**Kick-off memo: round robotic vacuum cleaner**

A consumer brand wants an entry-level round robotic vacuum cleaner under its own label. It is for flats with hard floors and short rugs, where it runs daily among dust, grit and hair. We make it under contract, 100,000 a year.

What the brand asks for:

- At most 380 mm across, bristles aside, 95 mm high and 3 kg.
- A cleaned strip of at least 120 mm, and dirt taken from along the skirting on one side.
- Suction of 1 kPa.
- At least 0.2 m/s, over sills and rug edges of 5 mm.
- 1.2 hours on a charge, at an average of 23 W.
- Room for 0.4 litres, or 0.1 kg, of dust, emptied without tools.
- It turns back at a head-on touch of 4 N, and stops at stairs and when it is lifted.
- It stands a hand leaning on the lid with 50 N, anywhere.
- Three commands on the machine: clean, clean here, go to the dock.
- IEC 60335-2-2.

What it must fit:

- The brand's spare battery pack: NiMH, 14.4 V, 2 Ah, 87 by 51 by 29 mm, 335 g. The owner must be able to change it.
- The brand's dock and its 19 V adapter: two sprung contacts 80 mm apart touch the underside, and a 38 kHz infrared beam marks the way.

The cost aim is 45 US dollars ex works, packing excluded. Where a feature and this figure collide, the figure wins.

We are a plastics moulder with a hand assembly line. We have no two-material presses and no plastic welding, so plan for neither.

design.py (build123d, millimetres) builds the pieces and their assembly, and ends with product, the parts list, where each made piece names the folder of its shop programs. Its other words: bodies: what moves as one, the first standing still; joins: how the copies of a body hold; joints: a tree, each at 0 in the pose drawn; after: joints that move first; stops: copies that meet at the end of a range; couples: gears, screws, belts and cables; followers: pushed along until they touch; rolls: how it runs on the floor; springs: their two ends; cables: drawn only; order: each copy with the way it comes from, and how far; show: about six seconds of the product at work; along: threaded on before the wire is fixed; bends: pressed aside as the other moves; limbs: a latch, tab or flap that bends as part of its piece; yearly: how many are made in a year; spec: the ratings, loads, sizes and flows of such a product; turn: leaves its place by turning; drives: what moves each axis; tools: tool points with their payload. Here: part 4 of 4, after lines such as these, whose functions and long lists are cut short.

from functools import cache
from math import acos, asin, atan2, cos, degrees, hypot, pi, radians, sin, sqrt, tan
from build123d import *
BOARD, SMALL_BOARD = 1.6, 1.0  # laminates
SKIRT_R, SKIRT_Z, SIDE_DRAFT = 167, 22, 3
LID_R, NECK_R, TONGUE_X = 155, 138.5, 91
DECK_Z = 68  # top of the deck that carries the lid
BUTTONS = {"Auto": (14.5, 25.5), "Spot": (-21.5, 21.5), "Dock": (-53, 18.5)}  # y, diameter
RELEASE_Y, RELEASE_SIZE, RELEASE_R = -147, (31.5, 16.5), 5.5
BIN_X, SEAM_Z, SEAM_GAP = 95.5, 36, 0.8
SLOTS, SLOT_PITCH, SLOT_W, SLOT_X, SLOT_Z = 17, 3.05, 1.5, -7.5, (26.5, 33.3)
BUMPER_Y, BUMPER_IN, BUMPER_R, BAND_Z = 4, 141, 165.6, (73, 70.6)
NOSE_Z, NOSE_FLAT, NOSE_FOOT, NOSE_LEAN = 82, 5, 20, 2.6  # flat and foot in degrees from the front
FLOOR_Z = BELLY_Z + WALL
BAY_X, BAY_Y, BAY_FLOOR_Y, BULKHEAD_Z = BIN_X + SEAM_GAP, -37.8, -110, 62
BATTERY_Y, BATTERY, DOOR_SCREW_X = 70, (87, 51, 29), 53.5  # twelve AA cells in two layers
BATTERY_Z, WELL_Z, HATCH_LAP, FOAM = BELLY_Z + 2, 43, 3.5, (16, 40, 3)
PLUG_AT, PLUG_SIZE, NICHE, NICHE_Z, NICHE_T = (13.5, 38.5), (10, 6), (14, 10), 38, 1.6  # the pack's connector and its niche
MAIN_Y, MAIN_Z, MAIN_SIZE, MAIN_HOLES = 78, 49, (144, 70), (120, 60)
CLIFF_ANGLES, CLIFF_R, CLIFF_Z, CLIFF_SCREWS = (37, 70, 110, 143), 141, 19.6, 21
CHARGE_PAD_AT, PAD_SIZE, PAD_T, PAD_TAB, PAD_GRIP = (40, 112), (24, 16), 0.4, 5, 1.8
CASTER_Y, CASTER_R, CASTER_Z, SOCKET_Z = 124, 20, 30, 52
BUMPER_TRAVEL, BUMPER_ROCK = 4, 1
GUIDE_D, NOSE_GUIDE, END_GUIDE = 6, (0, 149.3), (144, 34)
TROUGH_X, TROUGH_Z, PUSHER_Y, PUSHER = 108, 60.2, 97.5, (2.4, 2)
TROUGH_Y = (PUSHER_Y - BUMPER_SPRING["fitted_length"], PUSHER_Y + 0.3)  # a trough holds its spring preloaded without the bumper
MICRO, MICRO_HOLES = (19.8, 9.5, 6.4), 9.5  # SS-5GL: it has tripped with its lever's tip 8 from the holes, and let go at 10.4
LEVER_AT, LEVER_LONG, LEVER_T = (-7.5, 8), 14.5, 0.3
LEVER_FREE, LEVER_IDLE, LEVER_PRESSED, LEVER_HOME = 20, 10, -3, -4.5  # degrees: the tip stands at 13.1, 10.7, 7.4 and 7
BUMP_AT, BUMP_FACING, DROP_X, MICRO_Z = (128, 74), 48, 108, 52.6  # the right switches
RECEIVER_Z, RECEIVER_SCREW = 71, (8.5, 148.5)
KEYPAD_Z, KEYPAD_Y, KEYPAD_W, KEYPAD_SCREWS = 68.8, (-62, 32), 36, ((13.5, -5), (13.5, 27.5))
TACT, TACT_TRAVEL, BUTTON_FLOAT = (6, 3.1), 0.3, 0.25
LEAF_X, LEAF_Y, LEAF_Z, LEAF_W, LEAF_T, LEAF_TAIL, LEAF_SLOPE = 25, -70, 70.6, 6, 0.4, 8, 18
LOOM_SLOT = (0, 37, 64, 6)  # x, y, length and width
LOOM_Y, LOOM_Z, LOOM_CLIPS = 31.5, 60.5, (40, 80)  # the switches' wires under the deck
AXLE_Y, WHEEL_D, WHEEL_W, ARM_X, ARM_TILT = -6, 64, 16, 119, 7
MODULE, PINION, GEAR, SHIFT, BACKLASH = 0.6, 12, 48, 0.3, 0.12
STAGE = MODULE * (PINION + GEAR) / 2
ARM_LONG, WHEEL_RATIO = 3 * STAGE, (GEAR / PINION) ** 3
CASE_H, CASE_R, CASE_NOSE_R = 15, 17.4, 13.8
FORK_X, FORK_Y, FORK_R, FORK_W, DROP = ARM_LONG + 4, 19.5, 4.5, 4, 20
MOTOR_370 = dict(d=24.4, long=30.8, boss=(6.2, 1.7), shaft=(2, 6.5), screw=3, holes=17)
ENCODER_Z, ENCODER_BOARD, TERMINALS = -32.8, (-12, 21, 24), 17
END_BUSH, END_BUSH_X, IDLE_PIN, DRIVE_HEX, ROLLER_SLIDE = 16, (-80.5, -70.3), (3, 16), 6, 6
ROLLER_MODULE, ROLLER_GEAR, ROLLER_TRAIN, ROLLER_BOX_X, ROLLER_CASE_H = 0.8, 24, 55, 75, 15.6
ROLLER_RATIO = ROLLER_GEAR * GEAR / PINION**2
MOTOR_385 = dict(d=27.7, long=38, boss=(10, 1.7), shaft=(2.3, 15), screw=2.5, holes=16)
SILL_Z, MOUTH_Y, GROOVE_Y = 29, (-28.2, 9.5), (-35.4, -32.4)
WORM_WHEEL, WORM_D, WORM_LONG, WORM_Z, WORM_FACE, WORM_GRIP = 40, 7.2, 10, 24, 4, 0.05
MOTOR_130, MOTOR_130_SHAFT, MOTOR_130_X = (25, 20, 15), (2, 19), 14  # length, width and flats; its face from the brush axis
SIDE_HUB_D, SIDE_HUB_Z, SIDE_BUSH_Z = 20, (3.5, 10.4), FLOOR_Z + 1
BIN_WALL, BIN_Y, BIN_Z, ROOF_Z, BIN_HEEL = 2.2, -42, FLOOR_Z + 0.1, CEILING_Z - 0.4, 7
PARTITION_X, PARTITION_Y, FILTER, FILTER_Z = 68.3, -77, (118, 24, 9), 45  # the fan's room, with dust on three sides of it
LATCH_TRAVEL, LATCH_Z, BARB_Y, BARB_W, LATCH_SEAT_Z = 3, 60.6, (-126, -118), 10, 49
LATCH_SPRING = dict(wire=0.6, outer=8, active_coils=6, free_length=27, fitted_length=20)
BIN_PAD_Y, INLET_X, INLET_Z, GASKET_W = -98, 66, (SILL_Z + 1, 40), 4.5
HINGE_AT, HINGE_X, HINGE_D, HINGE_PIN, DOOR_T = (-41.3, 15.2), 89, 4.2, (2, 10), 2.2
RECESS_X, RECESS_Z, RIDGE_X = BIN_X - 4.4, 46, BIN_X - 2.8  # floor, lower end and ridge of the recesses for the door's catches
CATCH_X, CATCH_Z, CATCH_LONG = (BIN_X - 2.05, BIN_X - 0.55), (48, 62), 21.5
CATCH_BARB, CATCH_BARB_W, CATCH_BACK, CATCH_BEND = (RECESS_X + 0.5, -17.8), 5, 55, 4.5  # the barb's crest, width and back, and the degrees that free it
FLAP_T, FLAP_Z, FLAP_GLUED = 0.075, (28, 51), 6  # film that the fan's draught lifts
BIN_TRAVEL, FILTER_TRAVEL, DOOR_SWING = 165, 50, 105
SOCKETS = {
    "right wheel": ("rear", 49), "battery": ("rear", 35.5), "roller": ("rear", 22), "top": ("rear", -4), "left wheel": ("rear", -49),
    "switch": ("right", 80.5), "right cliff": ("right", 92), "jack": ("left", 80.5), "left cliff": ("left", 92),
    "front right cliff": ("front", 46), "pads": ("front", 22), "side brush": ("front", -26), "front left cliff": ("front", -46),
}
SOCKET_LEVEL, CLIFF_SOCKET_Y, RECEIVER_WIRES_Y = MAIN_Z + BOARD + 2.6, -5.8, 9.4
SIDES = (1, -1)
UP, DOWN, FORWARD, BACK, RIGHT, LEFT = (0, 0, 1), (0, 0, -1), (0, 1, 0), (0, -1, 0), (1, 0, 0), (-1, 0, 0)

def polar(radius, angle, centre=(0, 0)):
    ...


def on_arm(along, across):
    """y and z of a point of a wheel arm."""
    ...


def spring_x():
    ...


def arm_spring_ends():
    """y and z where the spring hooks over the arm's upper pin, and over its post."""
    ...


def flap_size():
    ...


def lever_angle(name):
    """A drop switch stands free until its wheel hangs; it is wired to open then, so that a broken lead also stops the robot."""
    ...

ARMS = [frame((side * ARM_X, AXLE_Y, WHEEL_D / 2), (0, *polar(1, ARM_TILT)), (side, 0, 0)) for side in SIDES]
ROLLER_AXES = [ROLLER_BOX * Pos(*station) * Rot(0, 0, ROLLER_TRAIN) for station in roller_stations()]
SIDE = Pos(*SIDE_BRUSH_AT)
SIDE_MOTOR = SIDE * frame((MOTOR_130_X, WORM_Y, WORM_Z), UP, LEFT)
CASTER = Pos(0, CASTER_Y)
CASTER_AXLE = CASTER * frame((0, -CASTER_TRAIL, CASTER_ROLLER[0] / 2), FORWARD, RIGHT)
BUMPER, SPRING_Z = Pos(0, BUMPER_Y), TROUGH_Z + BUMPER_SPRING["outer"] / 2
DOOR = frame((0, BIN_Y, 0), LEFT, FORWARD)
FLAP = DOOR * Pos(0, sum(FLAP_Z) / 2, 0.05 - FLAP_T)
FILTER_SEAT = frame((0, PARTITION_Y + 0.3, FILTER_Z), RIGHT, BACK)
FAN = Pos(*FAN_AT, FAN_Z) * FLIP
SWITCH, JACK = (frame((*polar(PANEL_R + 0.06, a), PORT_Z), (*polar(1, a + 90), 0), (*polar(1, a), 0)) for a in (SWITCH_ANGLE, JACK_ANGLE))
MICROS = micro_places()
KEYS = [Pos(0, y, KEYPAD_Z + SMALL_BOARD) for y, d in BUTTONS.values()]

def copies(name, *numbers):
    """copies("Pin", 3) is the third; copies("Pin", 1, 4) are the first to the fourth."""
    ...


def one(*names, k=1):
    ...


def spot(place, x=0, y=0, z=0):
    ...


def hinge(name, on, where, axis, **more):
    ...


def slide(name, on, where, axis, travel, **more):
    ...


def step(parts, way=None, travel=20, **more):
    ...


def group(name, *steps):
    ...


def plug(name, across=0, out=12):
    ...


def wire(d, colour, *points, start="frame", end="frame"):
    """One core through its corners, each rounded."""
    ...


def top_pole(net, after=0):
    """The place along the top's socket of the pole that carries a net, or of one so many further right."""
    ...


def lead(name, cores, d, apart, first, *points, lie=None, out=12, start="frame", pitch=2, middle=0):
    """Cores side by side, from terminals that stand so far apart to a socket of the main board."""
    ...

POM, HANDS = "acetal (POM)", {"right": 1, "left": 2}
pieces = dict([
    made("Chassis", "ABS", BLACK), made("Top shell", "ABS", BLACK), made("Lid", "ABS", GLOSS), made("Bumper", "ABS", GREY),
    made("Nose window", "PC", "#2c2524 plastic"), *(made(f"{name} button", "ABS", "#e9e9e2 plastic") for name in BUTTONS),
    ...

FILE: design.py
def wheel_module(hand, k):
    """The bodies, joints, gearing and steps of one wheel module; k numbers its copies."""
    side, arm, (first, second) = SIDES[k - 1], f"{hand} arm", copies("Cluster gear", 2 * k - 1, 2 * k)
    out, inward, bushes, pins = (side, 0, 0), (-side, 0, 0), copies("Axle bush", 2 * k - 1, 2 * k), copies("Gear pin", 2 * k - 1, 2 * k)
    case, cover, can, board, stop, wheel, axle, hub, tyre, nut, shaft, pinion, magnet, spring, pivot = one(
        "Wheel case", "Wheel cover", "Wheel motor", "Encoder board", "Stop pin", "Axle gear", "Axle", "Wheel hub", "Tyre", "Wheel nut",
        "Wheel motor shaft", "Wheel pinion", "Encoder magnet", "Arm spring", "Pivot pin", k=k)
    lids, holds = copies("Wheel case screw", 3 * k - 2, 3 * k), copies("Wheel motor screw", 2 * k - 1, 2 * k)
    train = [(f"{hand} wheel", 0), (f"{hand} second gear", STAGE), (f"{hand} first gear", 2 * STAGE), (f"{hand} rotor", ARM_LONG)]
    front, rear = ([side * spring_x(), *end] for end in arm_spring_ends())
    return {
        "bodies": {arm: [case, cover, can, board, stop, pivot, *bushes, *pins, *lids, *holds],
                   **dict(zip((name for name, x in train), ([wheel, axle, hub, tyre, nut], [second], [first], [shaft, pinion, magnet])))},
        "joins": [[bushes[0], case, "press"], [bushes[1], cover, "press"], *([pin, case, "press"] for pin in pins), [wheel, axle, "press"],
                  [tyre, hub, "press"],  # stretched on and keyed
                  [pinion, shaft, "press"], [magnet, shaft, "press"], [board, can, "solder"], *([pin, half, "press"] for pin in (pivot, stop) for half in (case, cover))],
        "joints": [hinge(arm, "frame", (side * spring_x(), *on_arm(FORK_X, -FORK_Y)), RIGHT, range=[0, DROP], lifted=True),
                   *(hinge(name, arm, spot(ARMS[k - 1], x, 0, CASE_H / 2), LEFT) for name, x in train)],
        "stops": [{"joint": arm, "at": 0, "between": [case, "Top shell-1"]}, {"joint": arm, "at": DROP, "between": [stop, "Chassis-1"]}],
        "couples": [{"follows": fast, "drive": slow, "ratio": -GEAR / PINION, "between": pair}
                    for (slow, x), (fast, x), pair in zip(train, train[1:], ([second, wheel], [first, second], [pinion, first]))],
        "springs": [{"copy": spring, "from": [arm, front], "to": ["frame", rear]}],
        "drives": [{"joint": f"{hand} wheel", "by": [can, shaft], "rated": 0.15, "peak": 0.4, "speed": 6 * 5500 / WHEEL_RATIO}],  # the peak is the driver's limit
        "build": [group(f"{hand} cover", step(cover), step(bushes[1], inward)),
                  group(f"{hand} axle", step(axle), step(wheel, inward, 35)),
                  group(f"{hand} tyre", step(hub), step(tyre, inward)),
                  group(f"{hand} module", step(case), step(bushes[0], inward), step(pins, out), step([can, shaft], inward), step(holds, out), step(pinion, out),
                        step(first, out), step(second, out), step(f"@{hand} axle", out, 40), step(f"@{hand} cover", out), step(lids, out), step(stop, out, 35),
                        step(f"@{hand} tyre", inward), step(nut, inward), step(board, inward), step(magnet, inward))],
        "fit": [step(f"@{hand} module", UP, 70), step(pivot, out, 50), step(spring, UP)],
    }


def switch_wires(side, hand):
    """One side's three wires to the top's plug, and the link between the common terminals of its two switches."""
    def on(use, x, y, z=MICRO[2] / 2):
        return *spot(MICROS[f"{hand} {use}"], x, y)[:2], MICRO_Z + z

    low, middle, high = (LOOM_Z + k * 1.05 for k in (-1, 0, 1))
    closed, common = (on("drop", x, -4.7, MICRO[2] - 1.6) for x in (8, -8))
    bump, drop = (f"{hand[0].upper()}_{use}" for use in ("BUMP", "DROP"))
    runs = [("#e0c020", top_pole(bump), low, [on("bump", 0.8, -6.2), on("bump", 0.8, -12), *((side * x, y, low) for x, y in ((104, 58), (104, 44), (92, LOOM_Y)))]),
            ("#2848b0", top_pole(drop), middle, [closed, (*closed[:2], middle), (closed[0], LOOM_Y, middle)]),
            ("black", top_pole(drop, -side), high, [common, (*common[:2], high), (common[0], LOOM_Y, high)])]
    link = wire(1, "black", on("bump", -8, -6.2), on("bump", -8, -12), on("drop", -12, 32), on("drop", -12, -3.7), on("drop", -8.3, -3.7))
    out = MAIN_Y - MAIN_SIZE[1] / 2 - LOOM_Y
    return [link] + [wire(1, colour, *points, (SOCKETS["top"][1] + across, LOOM_Y, z), *plug("top", across, out)) for colour, across, z, points in runs]


def cables():
    leads, level = [], SOCKET_LEVEL
    for side, hand, pole in ((1, "right", "red"), (-1, "left", "black")):
        x = lambda *points: [(side * u, v, w) for u, v, w in points]
        (y, z), u = on_arm(ARM_LONG + ENCODER_BOARD[1], 0), ARM_X + ENCODER_Z - SMALL_BOARD - 2.5
        leads += lead(f"{hand} wheel", 5, 1, (0, *polar(2, ARM_TILT + 90)), *x((u, y, z), (u, y + 8, z + 1), (54, y + 8, z - 1), (54, 31, z - 1)), lie=(0, 1, 1), start=f"{hand} arm")
        for name, angle in ((f"{hand} cliff", CLIFF_ANGLES[0]), (f"front {hand} cliff", CLIFF_ANGLES[1])):
            u, v = polar(CLIFF_R + CLIFF_SOCKET_Y, angle)
            leads += lead(name, 4, 0.8, *x((*polar(1, angle + 90), 0), (u, v, CLIFF_Z + SMALL_BOARD + 3), (u, v, level - (angle > 60) * 6)))
        leads += switch_wires(side, hand)
        u, v = CHARGE_PAD_AT[0] - PAD_SIZE[0] / 2 + 2, CHARGE_PAD_AT[1]
        leads.append(wire(1.4, pole, *x((u, v, FLOOR_Z + PAD_T), (u, v, 24), (u, 140, 40)), (SOCKETS["pads"][1] + 2 * side, 138 + 2 * side, 44), *plug("pads", 2 * side, 18)))
        across = top_pole("FAN_V" if side > 0 else "FAN_M")
        leads.append(wire(1.2, pole, *x((LEAF_X, LEAF_Y + LEAF_TAIL, LEAF_Z + 0.6), (LEAF_X, LOOM_SLOT[1], LEAF_Z + 0.6), (LEAF_X, LOOM_SLOT[1], level + 4.4)),
                          (SOCKETS["top"][1] + across, LOOM_Y - 5, level + 4.4), *plug("top", across, 16)))
        terminal = spot(FAN, 0, side * TERMINALS / 2, -MOTOR_370["long"] - 2.2)
        tab = (side * (LEAF_X - PAD_SIZE[0] / 2 + 2), BIN_PAD_Y, ROOF_Z - BIN_WALL - PAD_T - 0.6)
        leads.append(wire(1.2, pole, tab, (tab[0], terminal[1] + (6 if side < 0 else 0), terminal[2]), (terminal[0] - 1.3, terminal[1], terminal[2]), start="bin", end="bin"))
        terminal = spot(ROLLER_AXES[2], 0, side * TERMINALS / 2, -MOTOR_385["long"] - 3.6)
        leads.append(wire(1.4, pole, terminal, (SOCKETS["roller"][1] + side, *terminal[1:]), *plug("roller", side)))
        name, place, pitch, end = ("switch", SWITCH, 7, spot(SWITCH, 0, 2.4, -14)) if side > 0 else ("jack", JACK, 2.4, spot(JACK, 0, 3.1, -11))
        way = x((153, -46 if side > 0 else -14, 50), (155, 8, 48), (147, 58, 46), (143, 70, 46), (116, 75, 46), (94, SOCKETS[name][1], level))
        leads += lead(name, 2, 1.6, place.x_axis.direction * pitch, end, (*end[:2], 50), *way, lie=(1, 0, 1), pitch=2.5 if side > 0 else 4)
    (u, v), low = PLUG_AT, BATTERY_Z + 5
    for k, colour in enumerate(("red", "#e0c020", "black"), -1):
        leads.append(wire(1.6, colour, (u + 2.5 * k, BATTERY_Y - BATTERY[1] / 2, low), (u + 2.5 * k, v, low), (u + 2.5 * k, v, NICHE_Z - 14)))
    leads += lead("battery", 3, 1.6, (2.5, 0, 0), (u, v, NICHE_Z + 5), (u, v, 48), (u + 9, 29, 47.5), lie=(1, 1, 0))
    leads += lead("top", 6, 0.8, RIGHT, (0, KEYPAD_Y[1] - 1, KEYPAD_Z + 2.5), (0, LOOM_SLOT[1], KEYPAD_Z + 2.5), out=MAIN_Y - MAIN_SIZE[1] / 2 - LOOM_SLOT[1], middle=top_pole("KEY2") + 1)
    y, over = BUMPER_Y + RECEIVER_SCREW[1] + RECEIVER_WIRES_Y, level + 4.4
    leads += lead("top", 4, 1, (2.2, 0, 0), (0, y, RECEIVER_Z), (0, y, 56), (8, 148, 44), (10, 134, over), (4, 108, over), (0, LOOM_Y - 5, over), out=16, start="bumper", middle=top_pole("IR_L") + 1)
    terminals = spot(SIDE_MOTOR, 1, 0, -MOTOR_130[0] - 3.2)
    return leads + lead("side brush", 2, 1.2, (0, 6, 0), terminals, (*terminals[:2], 42), (-50, 119, 42), (-26, 125, 42), lie=(1, 1, 0))


MODULES = [wheel_module(hand, k) for hand, k in HANDS.items()]
both = lambda key: [item for module in MODULES for item in module[key]]
LEVERS = {f"{name} lever": k for k, name in enumerate(MICROS, 1)}
KEY_NAMES = {f"{name.lower()} button": (name, k) for k, name in enumerate(BUTTONS, 1)}
FAN_PARTS = one("Fan housing", "Fan motor", "Motor washer") + copies("Fan motor screw", 1, 2) + copies("Fan housing screw", 1, 3)
OUT = {"latch": -LATCH_TRAVEL, "bin": BIN_TRAVEL}
CATCHES = {"left catch": 1, "right catch": -1}
FLAP_ROOT = flap_size()[1] / 2 - FLAP_GLUED
FREED = {**OUT, **dict.fromkeys(CATCHES, CATCH_BEND)}
WORK = lambda seconds: {"roller": 540 * seconds, "side rotor": 360 * WORM_WHEEL * seconds, "impeller": 1080 * seconds}

product = {
    "name": "Round robot vacuum cleaner",
    "yearly": 100000,
    "pieces": pieces,
    "bodies": {
        "frame": ["Chassis-1"],
        **MODULES[0]["bodies"], **MODULES[1]["bodies"],
        "caster": one("Caster cup", "Caster stem", "Caster pin", "Caster clip"), "caster roller": ["Caster roller-1"],
        "roller": one("Roller brush", "Drive cap", "Idle cap", "Idle pin", "Roller gear"),  # the peg lies loose in the gear's socket
        "roller cluster": ["Roller cluster-1"], "roller rotor": one("Roller motor shaft", "Roller pinion"),
        "side brush": one("Worm wheel", "Side hub", "Side hub screw") + copies("Tuft", 1, 3), "side rotor": one("Side motor shaft", "Worm"),
        "bumper": one("Bumper", "Nose window", "Receiver board") + copies("Receiver screw", 1, 2) + copies("Guide washer", 1, 3) + copies("Guide screw", 1, 3),
        **{name: copies("Switch lever", k) for name, k in LEVERS.items()},
        **{body: [f"{name} button-1", f"Key plunger-{k}"] for body, (name, k) in KEY_NAMES.items()},  # a button only rests on its plunger
        "filter": one("Filter frame", "Filter seal", "Filter mesh", "Pleated filter"),
        "bin": one("Bin base", "Bin top", "Latch spring") + FAN_PARTS + copies("Bin screw", 1, 4) + copies("Hinge pin", 1, 2) + copies("Contact pad", 3, 4),
        "impeller": one("Fan motor shaft", "Impeller"), "latch": ["Release button-1"], "door": one("Bin door", "Inlet gasket", "Door seal", "Inlet flap"),
    },
    "joins": both("joins") + [
        ["Caster stem-1", "Caster cup-1", "press"], ["Caster pin-1", "Caster cup-1", "press"], ["Power switch-1", "Chassis-1", "snap"],
        ["Battery socket-1", "Chassis-1", "snap"], ["Battery plug-1", "Battery socket-1", "snap"],
        *([pad, host, "stake"] for pad, host in zip(copies("Contact pad", 1, 4), ["Chassis-1"] * 2 + ["Bin top-1"] * 2)),  # the tabs are folded over, not peened
        *([foam, "Chassis-1", "glue"] for foam in copies("Battery foam", 1, 2)),
        *([key, "Button board-1", "solder"] for key in copies("Key switch", 1, 3)), ["Nose window-1", "Bumper-1", "snap"],
        ["Brush bush-1", "Roller case-1", "press"], ["Gear pin-5", "Roller case-1", "press"], ["Roller pinion-1", "Roller motor shaft-1", "press"],
        ["Drive cap-1", "Roller brush-1", "press"], ["Idle cap-1", "Roller brush-1", "press"], ["Idle pin-1", "Idle cap-1", "press"], ["Scraper-1", "Brush guard-1", "glue"],
        ["Brush guard-1", "Chassis-1", "snap"],
        ["Brush bush-2", "Side case-1", "press"], ["Worm-1", "Side motor shaft-1", "press"], *(["Side hub-1", tuft, "overmould"] for tuft in copies("Tuft", 1, 3)),
        *([pin, "Bin base-1", "press"] for pin in copies("Hinge pin", 1, 2)), ["Inlet gasket-1", "Bin door-1", "glue"], ["Door seal-1", "Bin door-1", "glue"],
        ["Inlet flap-1", "Bin door-1", "glue"],  # along its top edge only
        ["Filter seal-1", "Filter frame-1", "press"],  # stretched on
        ["Pleated filter-1", "Filter frame-1", "press"], ["Filter mesh-1", "Pleated filter-1", "glue"], ["Impeller-1", "Fan motor shaft-1", "press"],
    ],
    "joints": both("joints") + [
        hinge("caster", "frame", spot(CASTER, z=CASTER_Z + 4), UP), hinge("caster roller", "caster", spot(CASTER_AXLE), LEFT),
        *(hinge(name, "frame", spot(axis, z=4), LEFT) for name, axis in zip(("roller", "roller cluster", "roller rotor"), ROLLER_AXES)),
        hinge("side brush", "frame", spot(SIDE, z=SIDE_BUSH_Z + 3), DOWN), hinge("side rotor", "frame", spot(SIDE_MOTOR), RIGHT),
        {**slide("bumper", "frame", (*NOSE_GUIDE, DECK_Z - 1), BACK, {"slide": [0, BUMPER_TRAVEL], "turn": [-BUMPER_ROCK, BUMPER_ROCK]}), "type": "turn-slide", "about": list(UP)},
        *(hinge(f"{name} lever", "frame", spot(place, *LEVER_AT, MICRO[2] / 2), place.z_axis.direction, range=[end - lever_angle(name) for end in (LEVER_HOME, LEVER_FREE)])
          for name, place in MICROS.items()),
        *(slide(body, "frame", spot(KEYS[k - 1], z=TACT[1]), UP, [-TACT_TRAVEL, 0], holds_by=[f"Key plunger-{k}", f"Key switch-{k}"]) for body, (name, k) in KEY_NAMES.items()),
        slide("bin", "frame", (0, BAY_FLOOR_Y, SEAM_Z), BACK, [0, BIN_TRAVEL], comes_out=True, after={"latch": -LATCH_TRAVEL}, holds_by=["Release button-1", "Top shell-1"]),
        slide("latch", "bin", (0, RELEASE_Y, LATCH_Z), UP, [-LATCH_TRAVEL, 0]),
        hinge("impeller", "bin", spot(FAN), UP),
        hinge("door", "bin", (0, *HINGE_AT), LEFT, range=[0, DOOR_SWING], after=FREED, holds_by=["Bin door-1", "Bin top-1"]),  # the pull itself spreads the catches
        slide("filter", "bin", spot(FILTER_SEAT), FORWARD, [0, FILTER_TRAVEL], comes_out=True, after={**FREED, "door": DOOR_SWING}, holds_by=["Filter seal-1", "Bin base-1"]),
    ],
    "limbs": [
        *({"name": name, "of": "Bin door-1", "box": [[side * RIDGE_X - 3, CATCH_Z[0] - 0.5, -CATCH_LONG - 1], [side * RIDGE_X + 3, CATCH_Z[1] + 0.5, -0.5]],
           "at": spot(DOOR, side * sum(CATCH_X) / 2, sum(CATCH_Z) / 2, -0.5), "axis": [0, 0, -side], "range": [0, CATCH_BEND], "after": OUT} for name, side in CATCHES.items()),
        {"name": "flap", "of": "Inlet flap-1", "box": [[-INLET_X - 3, -flap_size()[1], -1], [INLET_X + 3, FLAP_ROOT, 1]], "at": spot(FLAP, 0, FLAP_ROOT), "axis": list(LEFT), "range": [0, 60]},
    ],
    "stops": both("stops") + [
        *({"joint": "bumper.slide", "at": end, "between": ["Bumper-1", "Top shell-1"]} for end in (0, BUMPER_TRAVEL)),
        {"joint": "latch", "at": 0, "between": ["Release button-1", "Bin top-1"]}, {"joint": "latch", "at": -LATCH_TRAVEL, "between": ["Release button-1", "Fan housing-1"]},
    ],
    "couples": both("couples") + [
        {"follows": "roller cluster", "drive": "roller", "ratio": -ROLLER_GEAR / PINION, "between": ["Roller cluster-1", "Roller gear-1"]},
        {"follows": "roller rotor", "drive": "roller cluster", "ratio": -GEAR / PINION, "between": ["Roller pinion-1", "Roller cluster-1"]},
        {"follows": "side brush", "drive": "side rotor", "ratio": 1 / WORM_WHEEL, "between": ["Worm wheel-1", "Worm-1"]},
    ],
    "followers": [{"joint": name, "between": [f"Switch lever-{k}", pusher], "toward": 1} for (name, k), pusher in zip(LEVERS.items(), ["Bumper-1"] * 2 + copies("Stop pin", 1, 2))],
    "springs": both("springs") + [
        *({"copy": spring, "from": ["frame", [side * TROUGH_X, TROUGH_Y[0], SPRING_Z]], "to": ["bumper", [side * TROUGH_X, PUSHER_Y, SPRING_Z]]}
          for spring, side in zip(copies("Bumper spring", 1, 2), SIDES)),
        {"copy": "Latch spring-1", "from": ["bin", [0, RELEASE_Y, LATCH_SEAT_Z]], "to": ["latch", [0, RELEASE_Y, LATCH_SEAT_Z + LATCH_SPRING["fitted_length"]]]},
    ],
    "bends": [[leaf, other] for leaf, pad in zip(copies("Leaf contact", 1, 2), copies("Contact pad", 3, 4)) for other in (pad, "Bin top-1", "Door seal-1", "Bin door-1")],
    "rolls": {"along": list(FORWARD), "wheels": [["right wheel", "Tyre-1"], ["left wheel", "Tyre-2"], ["caster roller", "Caster roller-1"]]},
    "drives": both("drives") + [
        {"joint": "roller", "by": one("Roller motor", "Roller motor shaft"), "rated": 0.05, "peak": 0.25, "speed": 6 * 9000 / ROLLER_RATIO},
        {"joint": "side rotor", "by": one("Side motor", "Side motor shaft"), "rated": 0.0012, "peak": 0.005, "speed": 6 * 7000},  # ahead of the worm: the brush gets 0.02 N m at 175 rpm
        {"joint": "impeller", "by": one("Fan motor", "Fan motor shaft"), "rated": 0.004, "peak": 0.022, "speed": 6 * 17000},
    ],
    "tools": [{"on": "Bin base-1", "at": [0, (BIN_Y + PARTITION_Y) / 2, SILL_Z], "payload_kg": 0.1}],
    # Rails. Battery: 14.4 V from twelve NiMH cells, through the 3 A fuse F1 and the rocker switch, which cuts every drive; 1.6 A in use.
    # The pack's keyed plug lies behind its door; a diode blows the fuse if a pack is wired in reverse.
    # Logic: 3.3 V, 0.15 A from the step-down converter U2, fed through diodes by the pack or the adapter, so that a flat pack is charged too; below 9 V it stops, and 0.1 mA is left.
    # Charger: 19 V from the pads or the jack, through the resettable fuse F4 and the step-down stage Q4, L2, held at 0.5 A by U5 and the controller, and ended by the pack's thermistor.
    # Wheel motors: H-bridges U3 and U4, limited to 0.43 A, which brake by shorting; each by its five-core wheel lead, with its Hall encoder.
    # Roller, fan and side brush: low-side switches Q1, Q2 and Q3 with shunts and flywheel diodes, each by its own pair. The controller cuts a jam off;
    # failing that, the resettable fuses F2 (roller, 0.75 A against 2.4 A at stall) and F3 (fan, 1.1 A against 2.6 A) do.
    # Four cliff boards: four-core leads to analogue inputs, their emitters pulsed by Q6.
    # The top's one 16-pole plug: the fan's pair, through the leaf contacts and the bin's pads; two bumper and two drop switches to inputs of the controller U1;
    # the six-core ribbon of the buttons and their lamps; the four-core lead of the two infrared receivers, with a slack loop at the bumper.
    # The leads are drawn by their ways alone, without their housings at the boards and the spare length that lets the top and the pack be lifted off
    "cables": cables(),
    "order": [
        *both("build"),
        group("roller drive", step("Roller case-1"), step(["Brush bush-1", "Gear pin-5"], RIGHT), step(one("Roller motor", "Roller motor shaft"), LEFT),
              step(copies("Roller motor screw", 1, 2), RIGHT), step(one("Roller pinion", "Roller gear"), RIGHT), step("Roller cluster-1", RIGHT), step("Roller cover-1", RIGHT),
              step(copies("Roller case screw", 1, 3), RIGHT)),
        group("worm motor", step(one("Side motor", "Side motor shaft")), step("Worm-1", LEFT)),
        group("side drive", step("Side case-1"), step("Brush bush-2", UP), step("Worm wheel-1", UP), step("@worm motor", UP), step("Side cover-1", UP), step(copies("Side case screw", 1, 2), UP)),
        group("caster", step("Caster cup-1"), step("Caster stem-1", UP), step("Caster roller-1", DOWN), step("Caster pin-1", RIGHT, 35)),
        group("keys", step("Button board-1"), *(step(one("Key switch", "Key plunger", k=k), UP) for k in (1, 2, 3))),
        group("bumper", step("Bumper-1"), step("Nose window-1", UP), step("Receiver board-1", DOWN, 70), step(copies("Receiver screw", 1, 2), DOWN)),
        group("top", step("Top shell-1"), *(step(one("Microswitch", "Switch lever", k=k), DOWN) for k in LEVERS.values()), step(copies("Switch screw", 1, 8), DOWN),
              step("@keys", UP), step(copies("Button board screw", 1, 4), UP), step(copies("Leaf contact", 1, 2), UP), step(copies("Leaf screw", 1, 2), UP),
              step(copies("Bumper spring", 1, 2), UP), step("@bumper", UP, 60), step(copies("Guide washer", 1, 3), DOWN), step(copies("Guide screw", 1, 3), DOWN),
              step([f"{name} button-1" for name in BUTTONS], UP), step("Lid-1", UP), step(copies("Lid screw", 1, 6), DOWN)),
        group("roller", step("Roller brush-1"), step("Drive cap-1", RIGHT), step("Idle cap-1", LEFT), step("Idle pin-1", LEFT), step("End bush-1", LEFT)),
        group("guard", step("Brush guard-1"), step("Scraper-1", DOWN)),
        group("side brush", step(copies("Tuft", 1, 3)), step("Side hub-1", DOWN)),
        group("fan", step("Fan housing-1"), step("Motor washer-1", UP), step(one("Fan motor", "Fan motor shaft"), UP, 30), step(copies("Fan motor screw", 1, 2), DOWN), step("Impeller-1", DOWN)),
        group("bin top", step("Bin top-1"), step(copies("Contact pad", 3, 4), UP), step("Release button-1", DOWN, 40), step("Latch spring-1", DOWN, 40)),
        group("filter", step("Filter frame-1"), step("Pleated filter-1", FORWARD), step("Filter mesh-1", FORWARD), step("Filter seal-1", BACK)),
        group("door", step("Bin door-1"), step("Inlet gasket-1", FORWARD), step(one("Door seal", "Inlet flap"), BACK)),
        group("bin", step("Bin base-1"), step("@fan", UP, 30), step(copies("Fan housing screw", 1, 3), UP), step("@bin top", UP, 40), step(copies("Bin screw", 1, 4), DOWN, 35),
              step("@filter", FORWARD, FILTER_TRAVEL), step("@door", FORWARD, 30), step("Hinge pin-1", RIGHT), step("Hinge pin-2", LEFT)),
        step("Chassis-1"), step(copies("Contact pad", 1, 2), DOWN), step(copies("Battery foam", 1, 2), DOWN, 40), step("Battery socket-1", DOWN, 40),
        step(copies("Cliff window", 1, 8), UP), step(copies("Cliff board", 1, 4), UP), step(copies("Cliff screw", 1, 8), UP),
        step("Power switch-1", SWITCH.z_axis.direction), step("Jack nut-1", UP, 40), step("Charging jack-1", JACK.z_axis.direction),
        step("@caster", DOWN, 40), step("Caster clip-1", LEFT, 12),
        step("@roller drive", UP, 70), step(copies("Roller foot screw", 1, 2), UP), step("@side drive", UP, 60), step(copies("Side foot screw", 1, 2), UP),
        *both("fit"), step("Main board-1", UP), step(copies("Main board screw", 1, 4), UP),
        step("@bin", BACK, BIN_TRAVEL), step("@top", UP, 70), step(copies("Shell screw", 1, 6), DOWN, 60),
        step("@roller", path=[[-ROLLER_SLIDE, 0, 0], [0, 0, -40]]), step("@guard", DOWN),
        step("Felt washer-1", DOWN), step("@side brush", DOWN), step("Side hub screw-1", DOWN),
        step("Battery plug-1", DOWN, 40), step("Battery-1", DOWN, 40), step("Battery door-1", DOWN), step(copies("Door screw", 1, 2), DOWN),
    ],
    "show": [
        {"move": {"auto button": -TACT_TRAVEL}, "seconds": 0.3},
        {"move": {"auto button": 0, "roll": 300, **WORK(2)}, "seconds": 2, "steady": True},
        {"move": {"bumper.slide": BUMPER_TRAVEL, "roll": 304, **WORK(2.3)}, "seconds": 0.3},
        {"move": {"bumper.slide": 0, "roll": 150, "caster": 180, **WORK(3.6)}, "seconds": 1.3},
        {"move": {"latch": -LATCH_TRAVEL}, "seconds": 0.3},
        {"move": {"bin": BIN_TRAVEL}, "seconds": 1},
        {"move": {"bin": 0}, "seconds": 0.8},
        {"move": {"latch": 0}, "seconds": 0.2},
    ],
    "spec": {
        "grams": 2300,
        "size": [2 * SKIRT_R + 7, 2 * SKIRT_R + 9, NOSE_Z], "volts": 14.4, "watts": 23, "run_hours": 1.2,
        "flows": [{"of": "air", "bar": 0.01, "in": [0, BIN_Y + 1, sum(INLET_Z) / 2], "out": [SLOT_X, -LID_R - 3, sum(SLOT_Z) / 2], "open": {"flap": 45}}],
    },
}
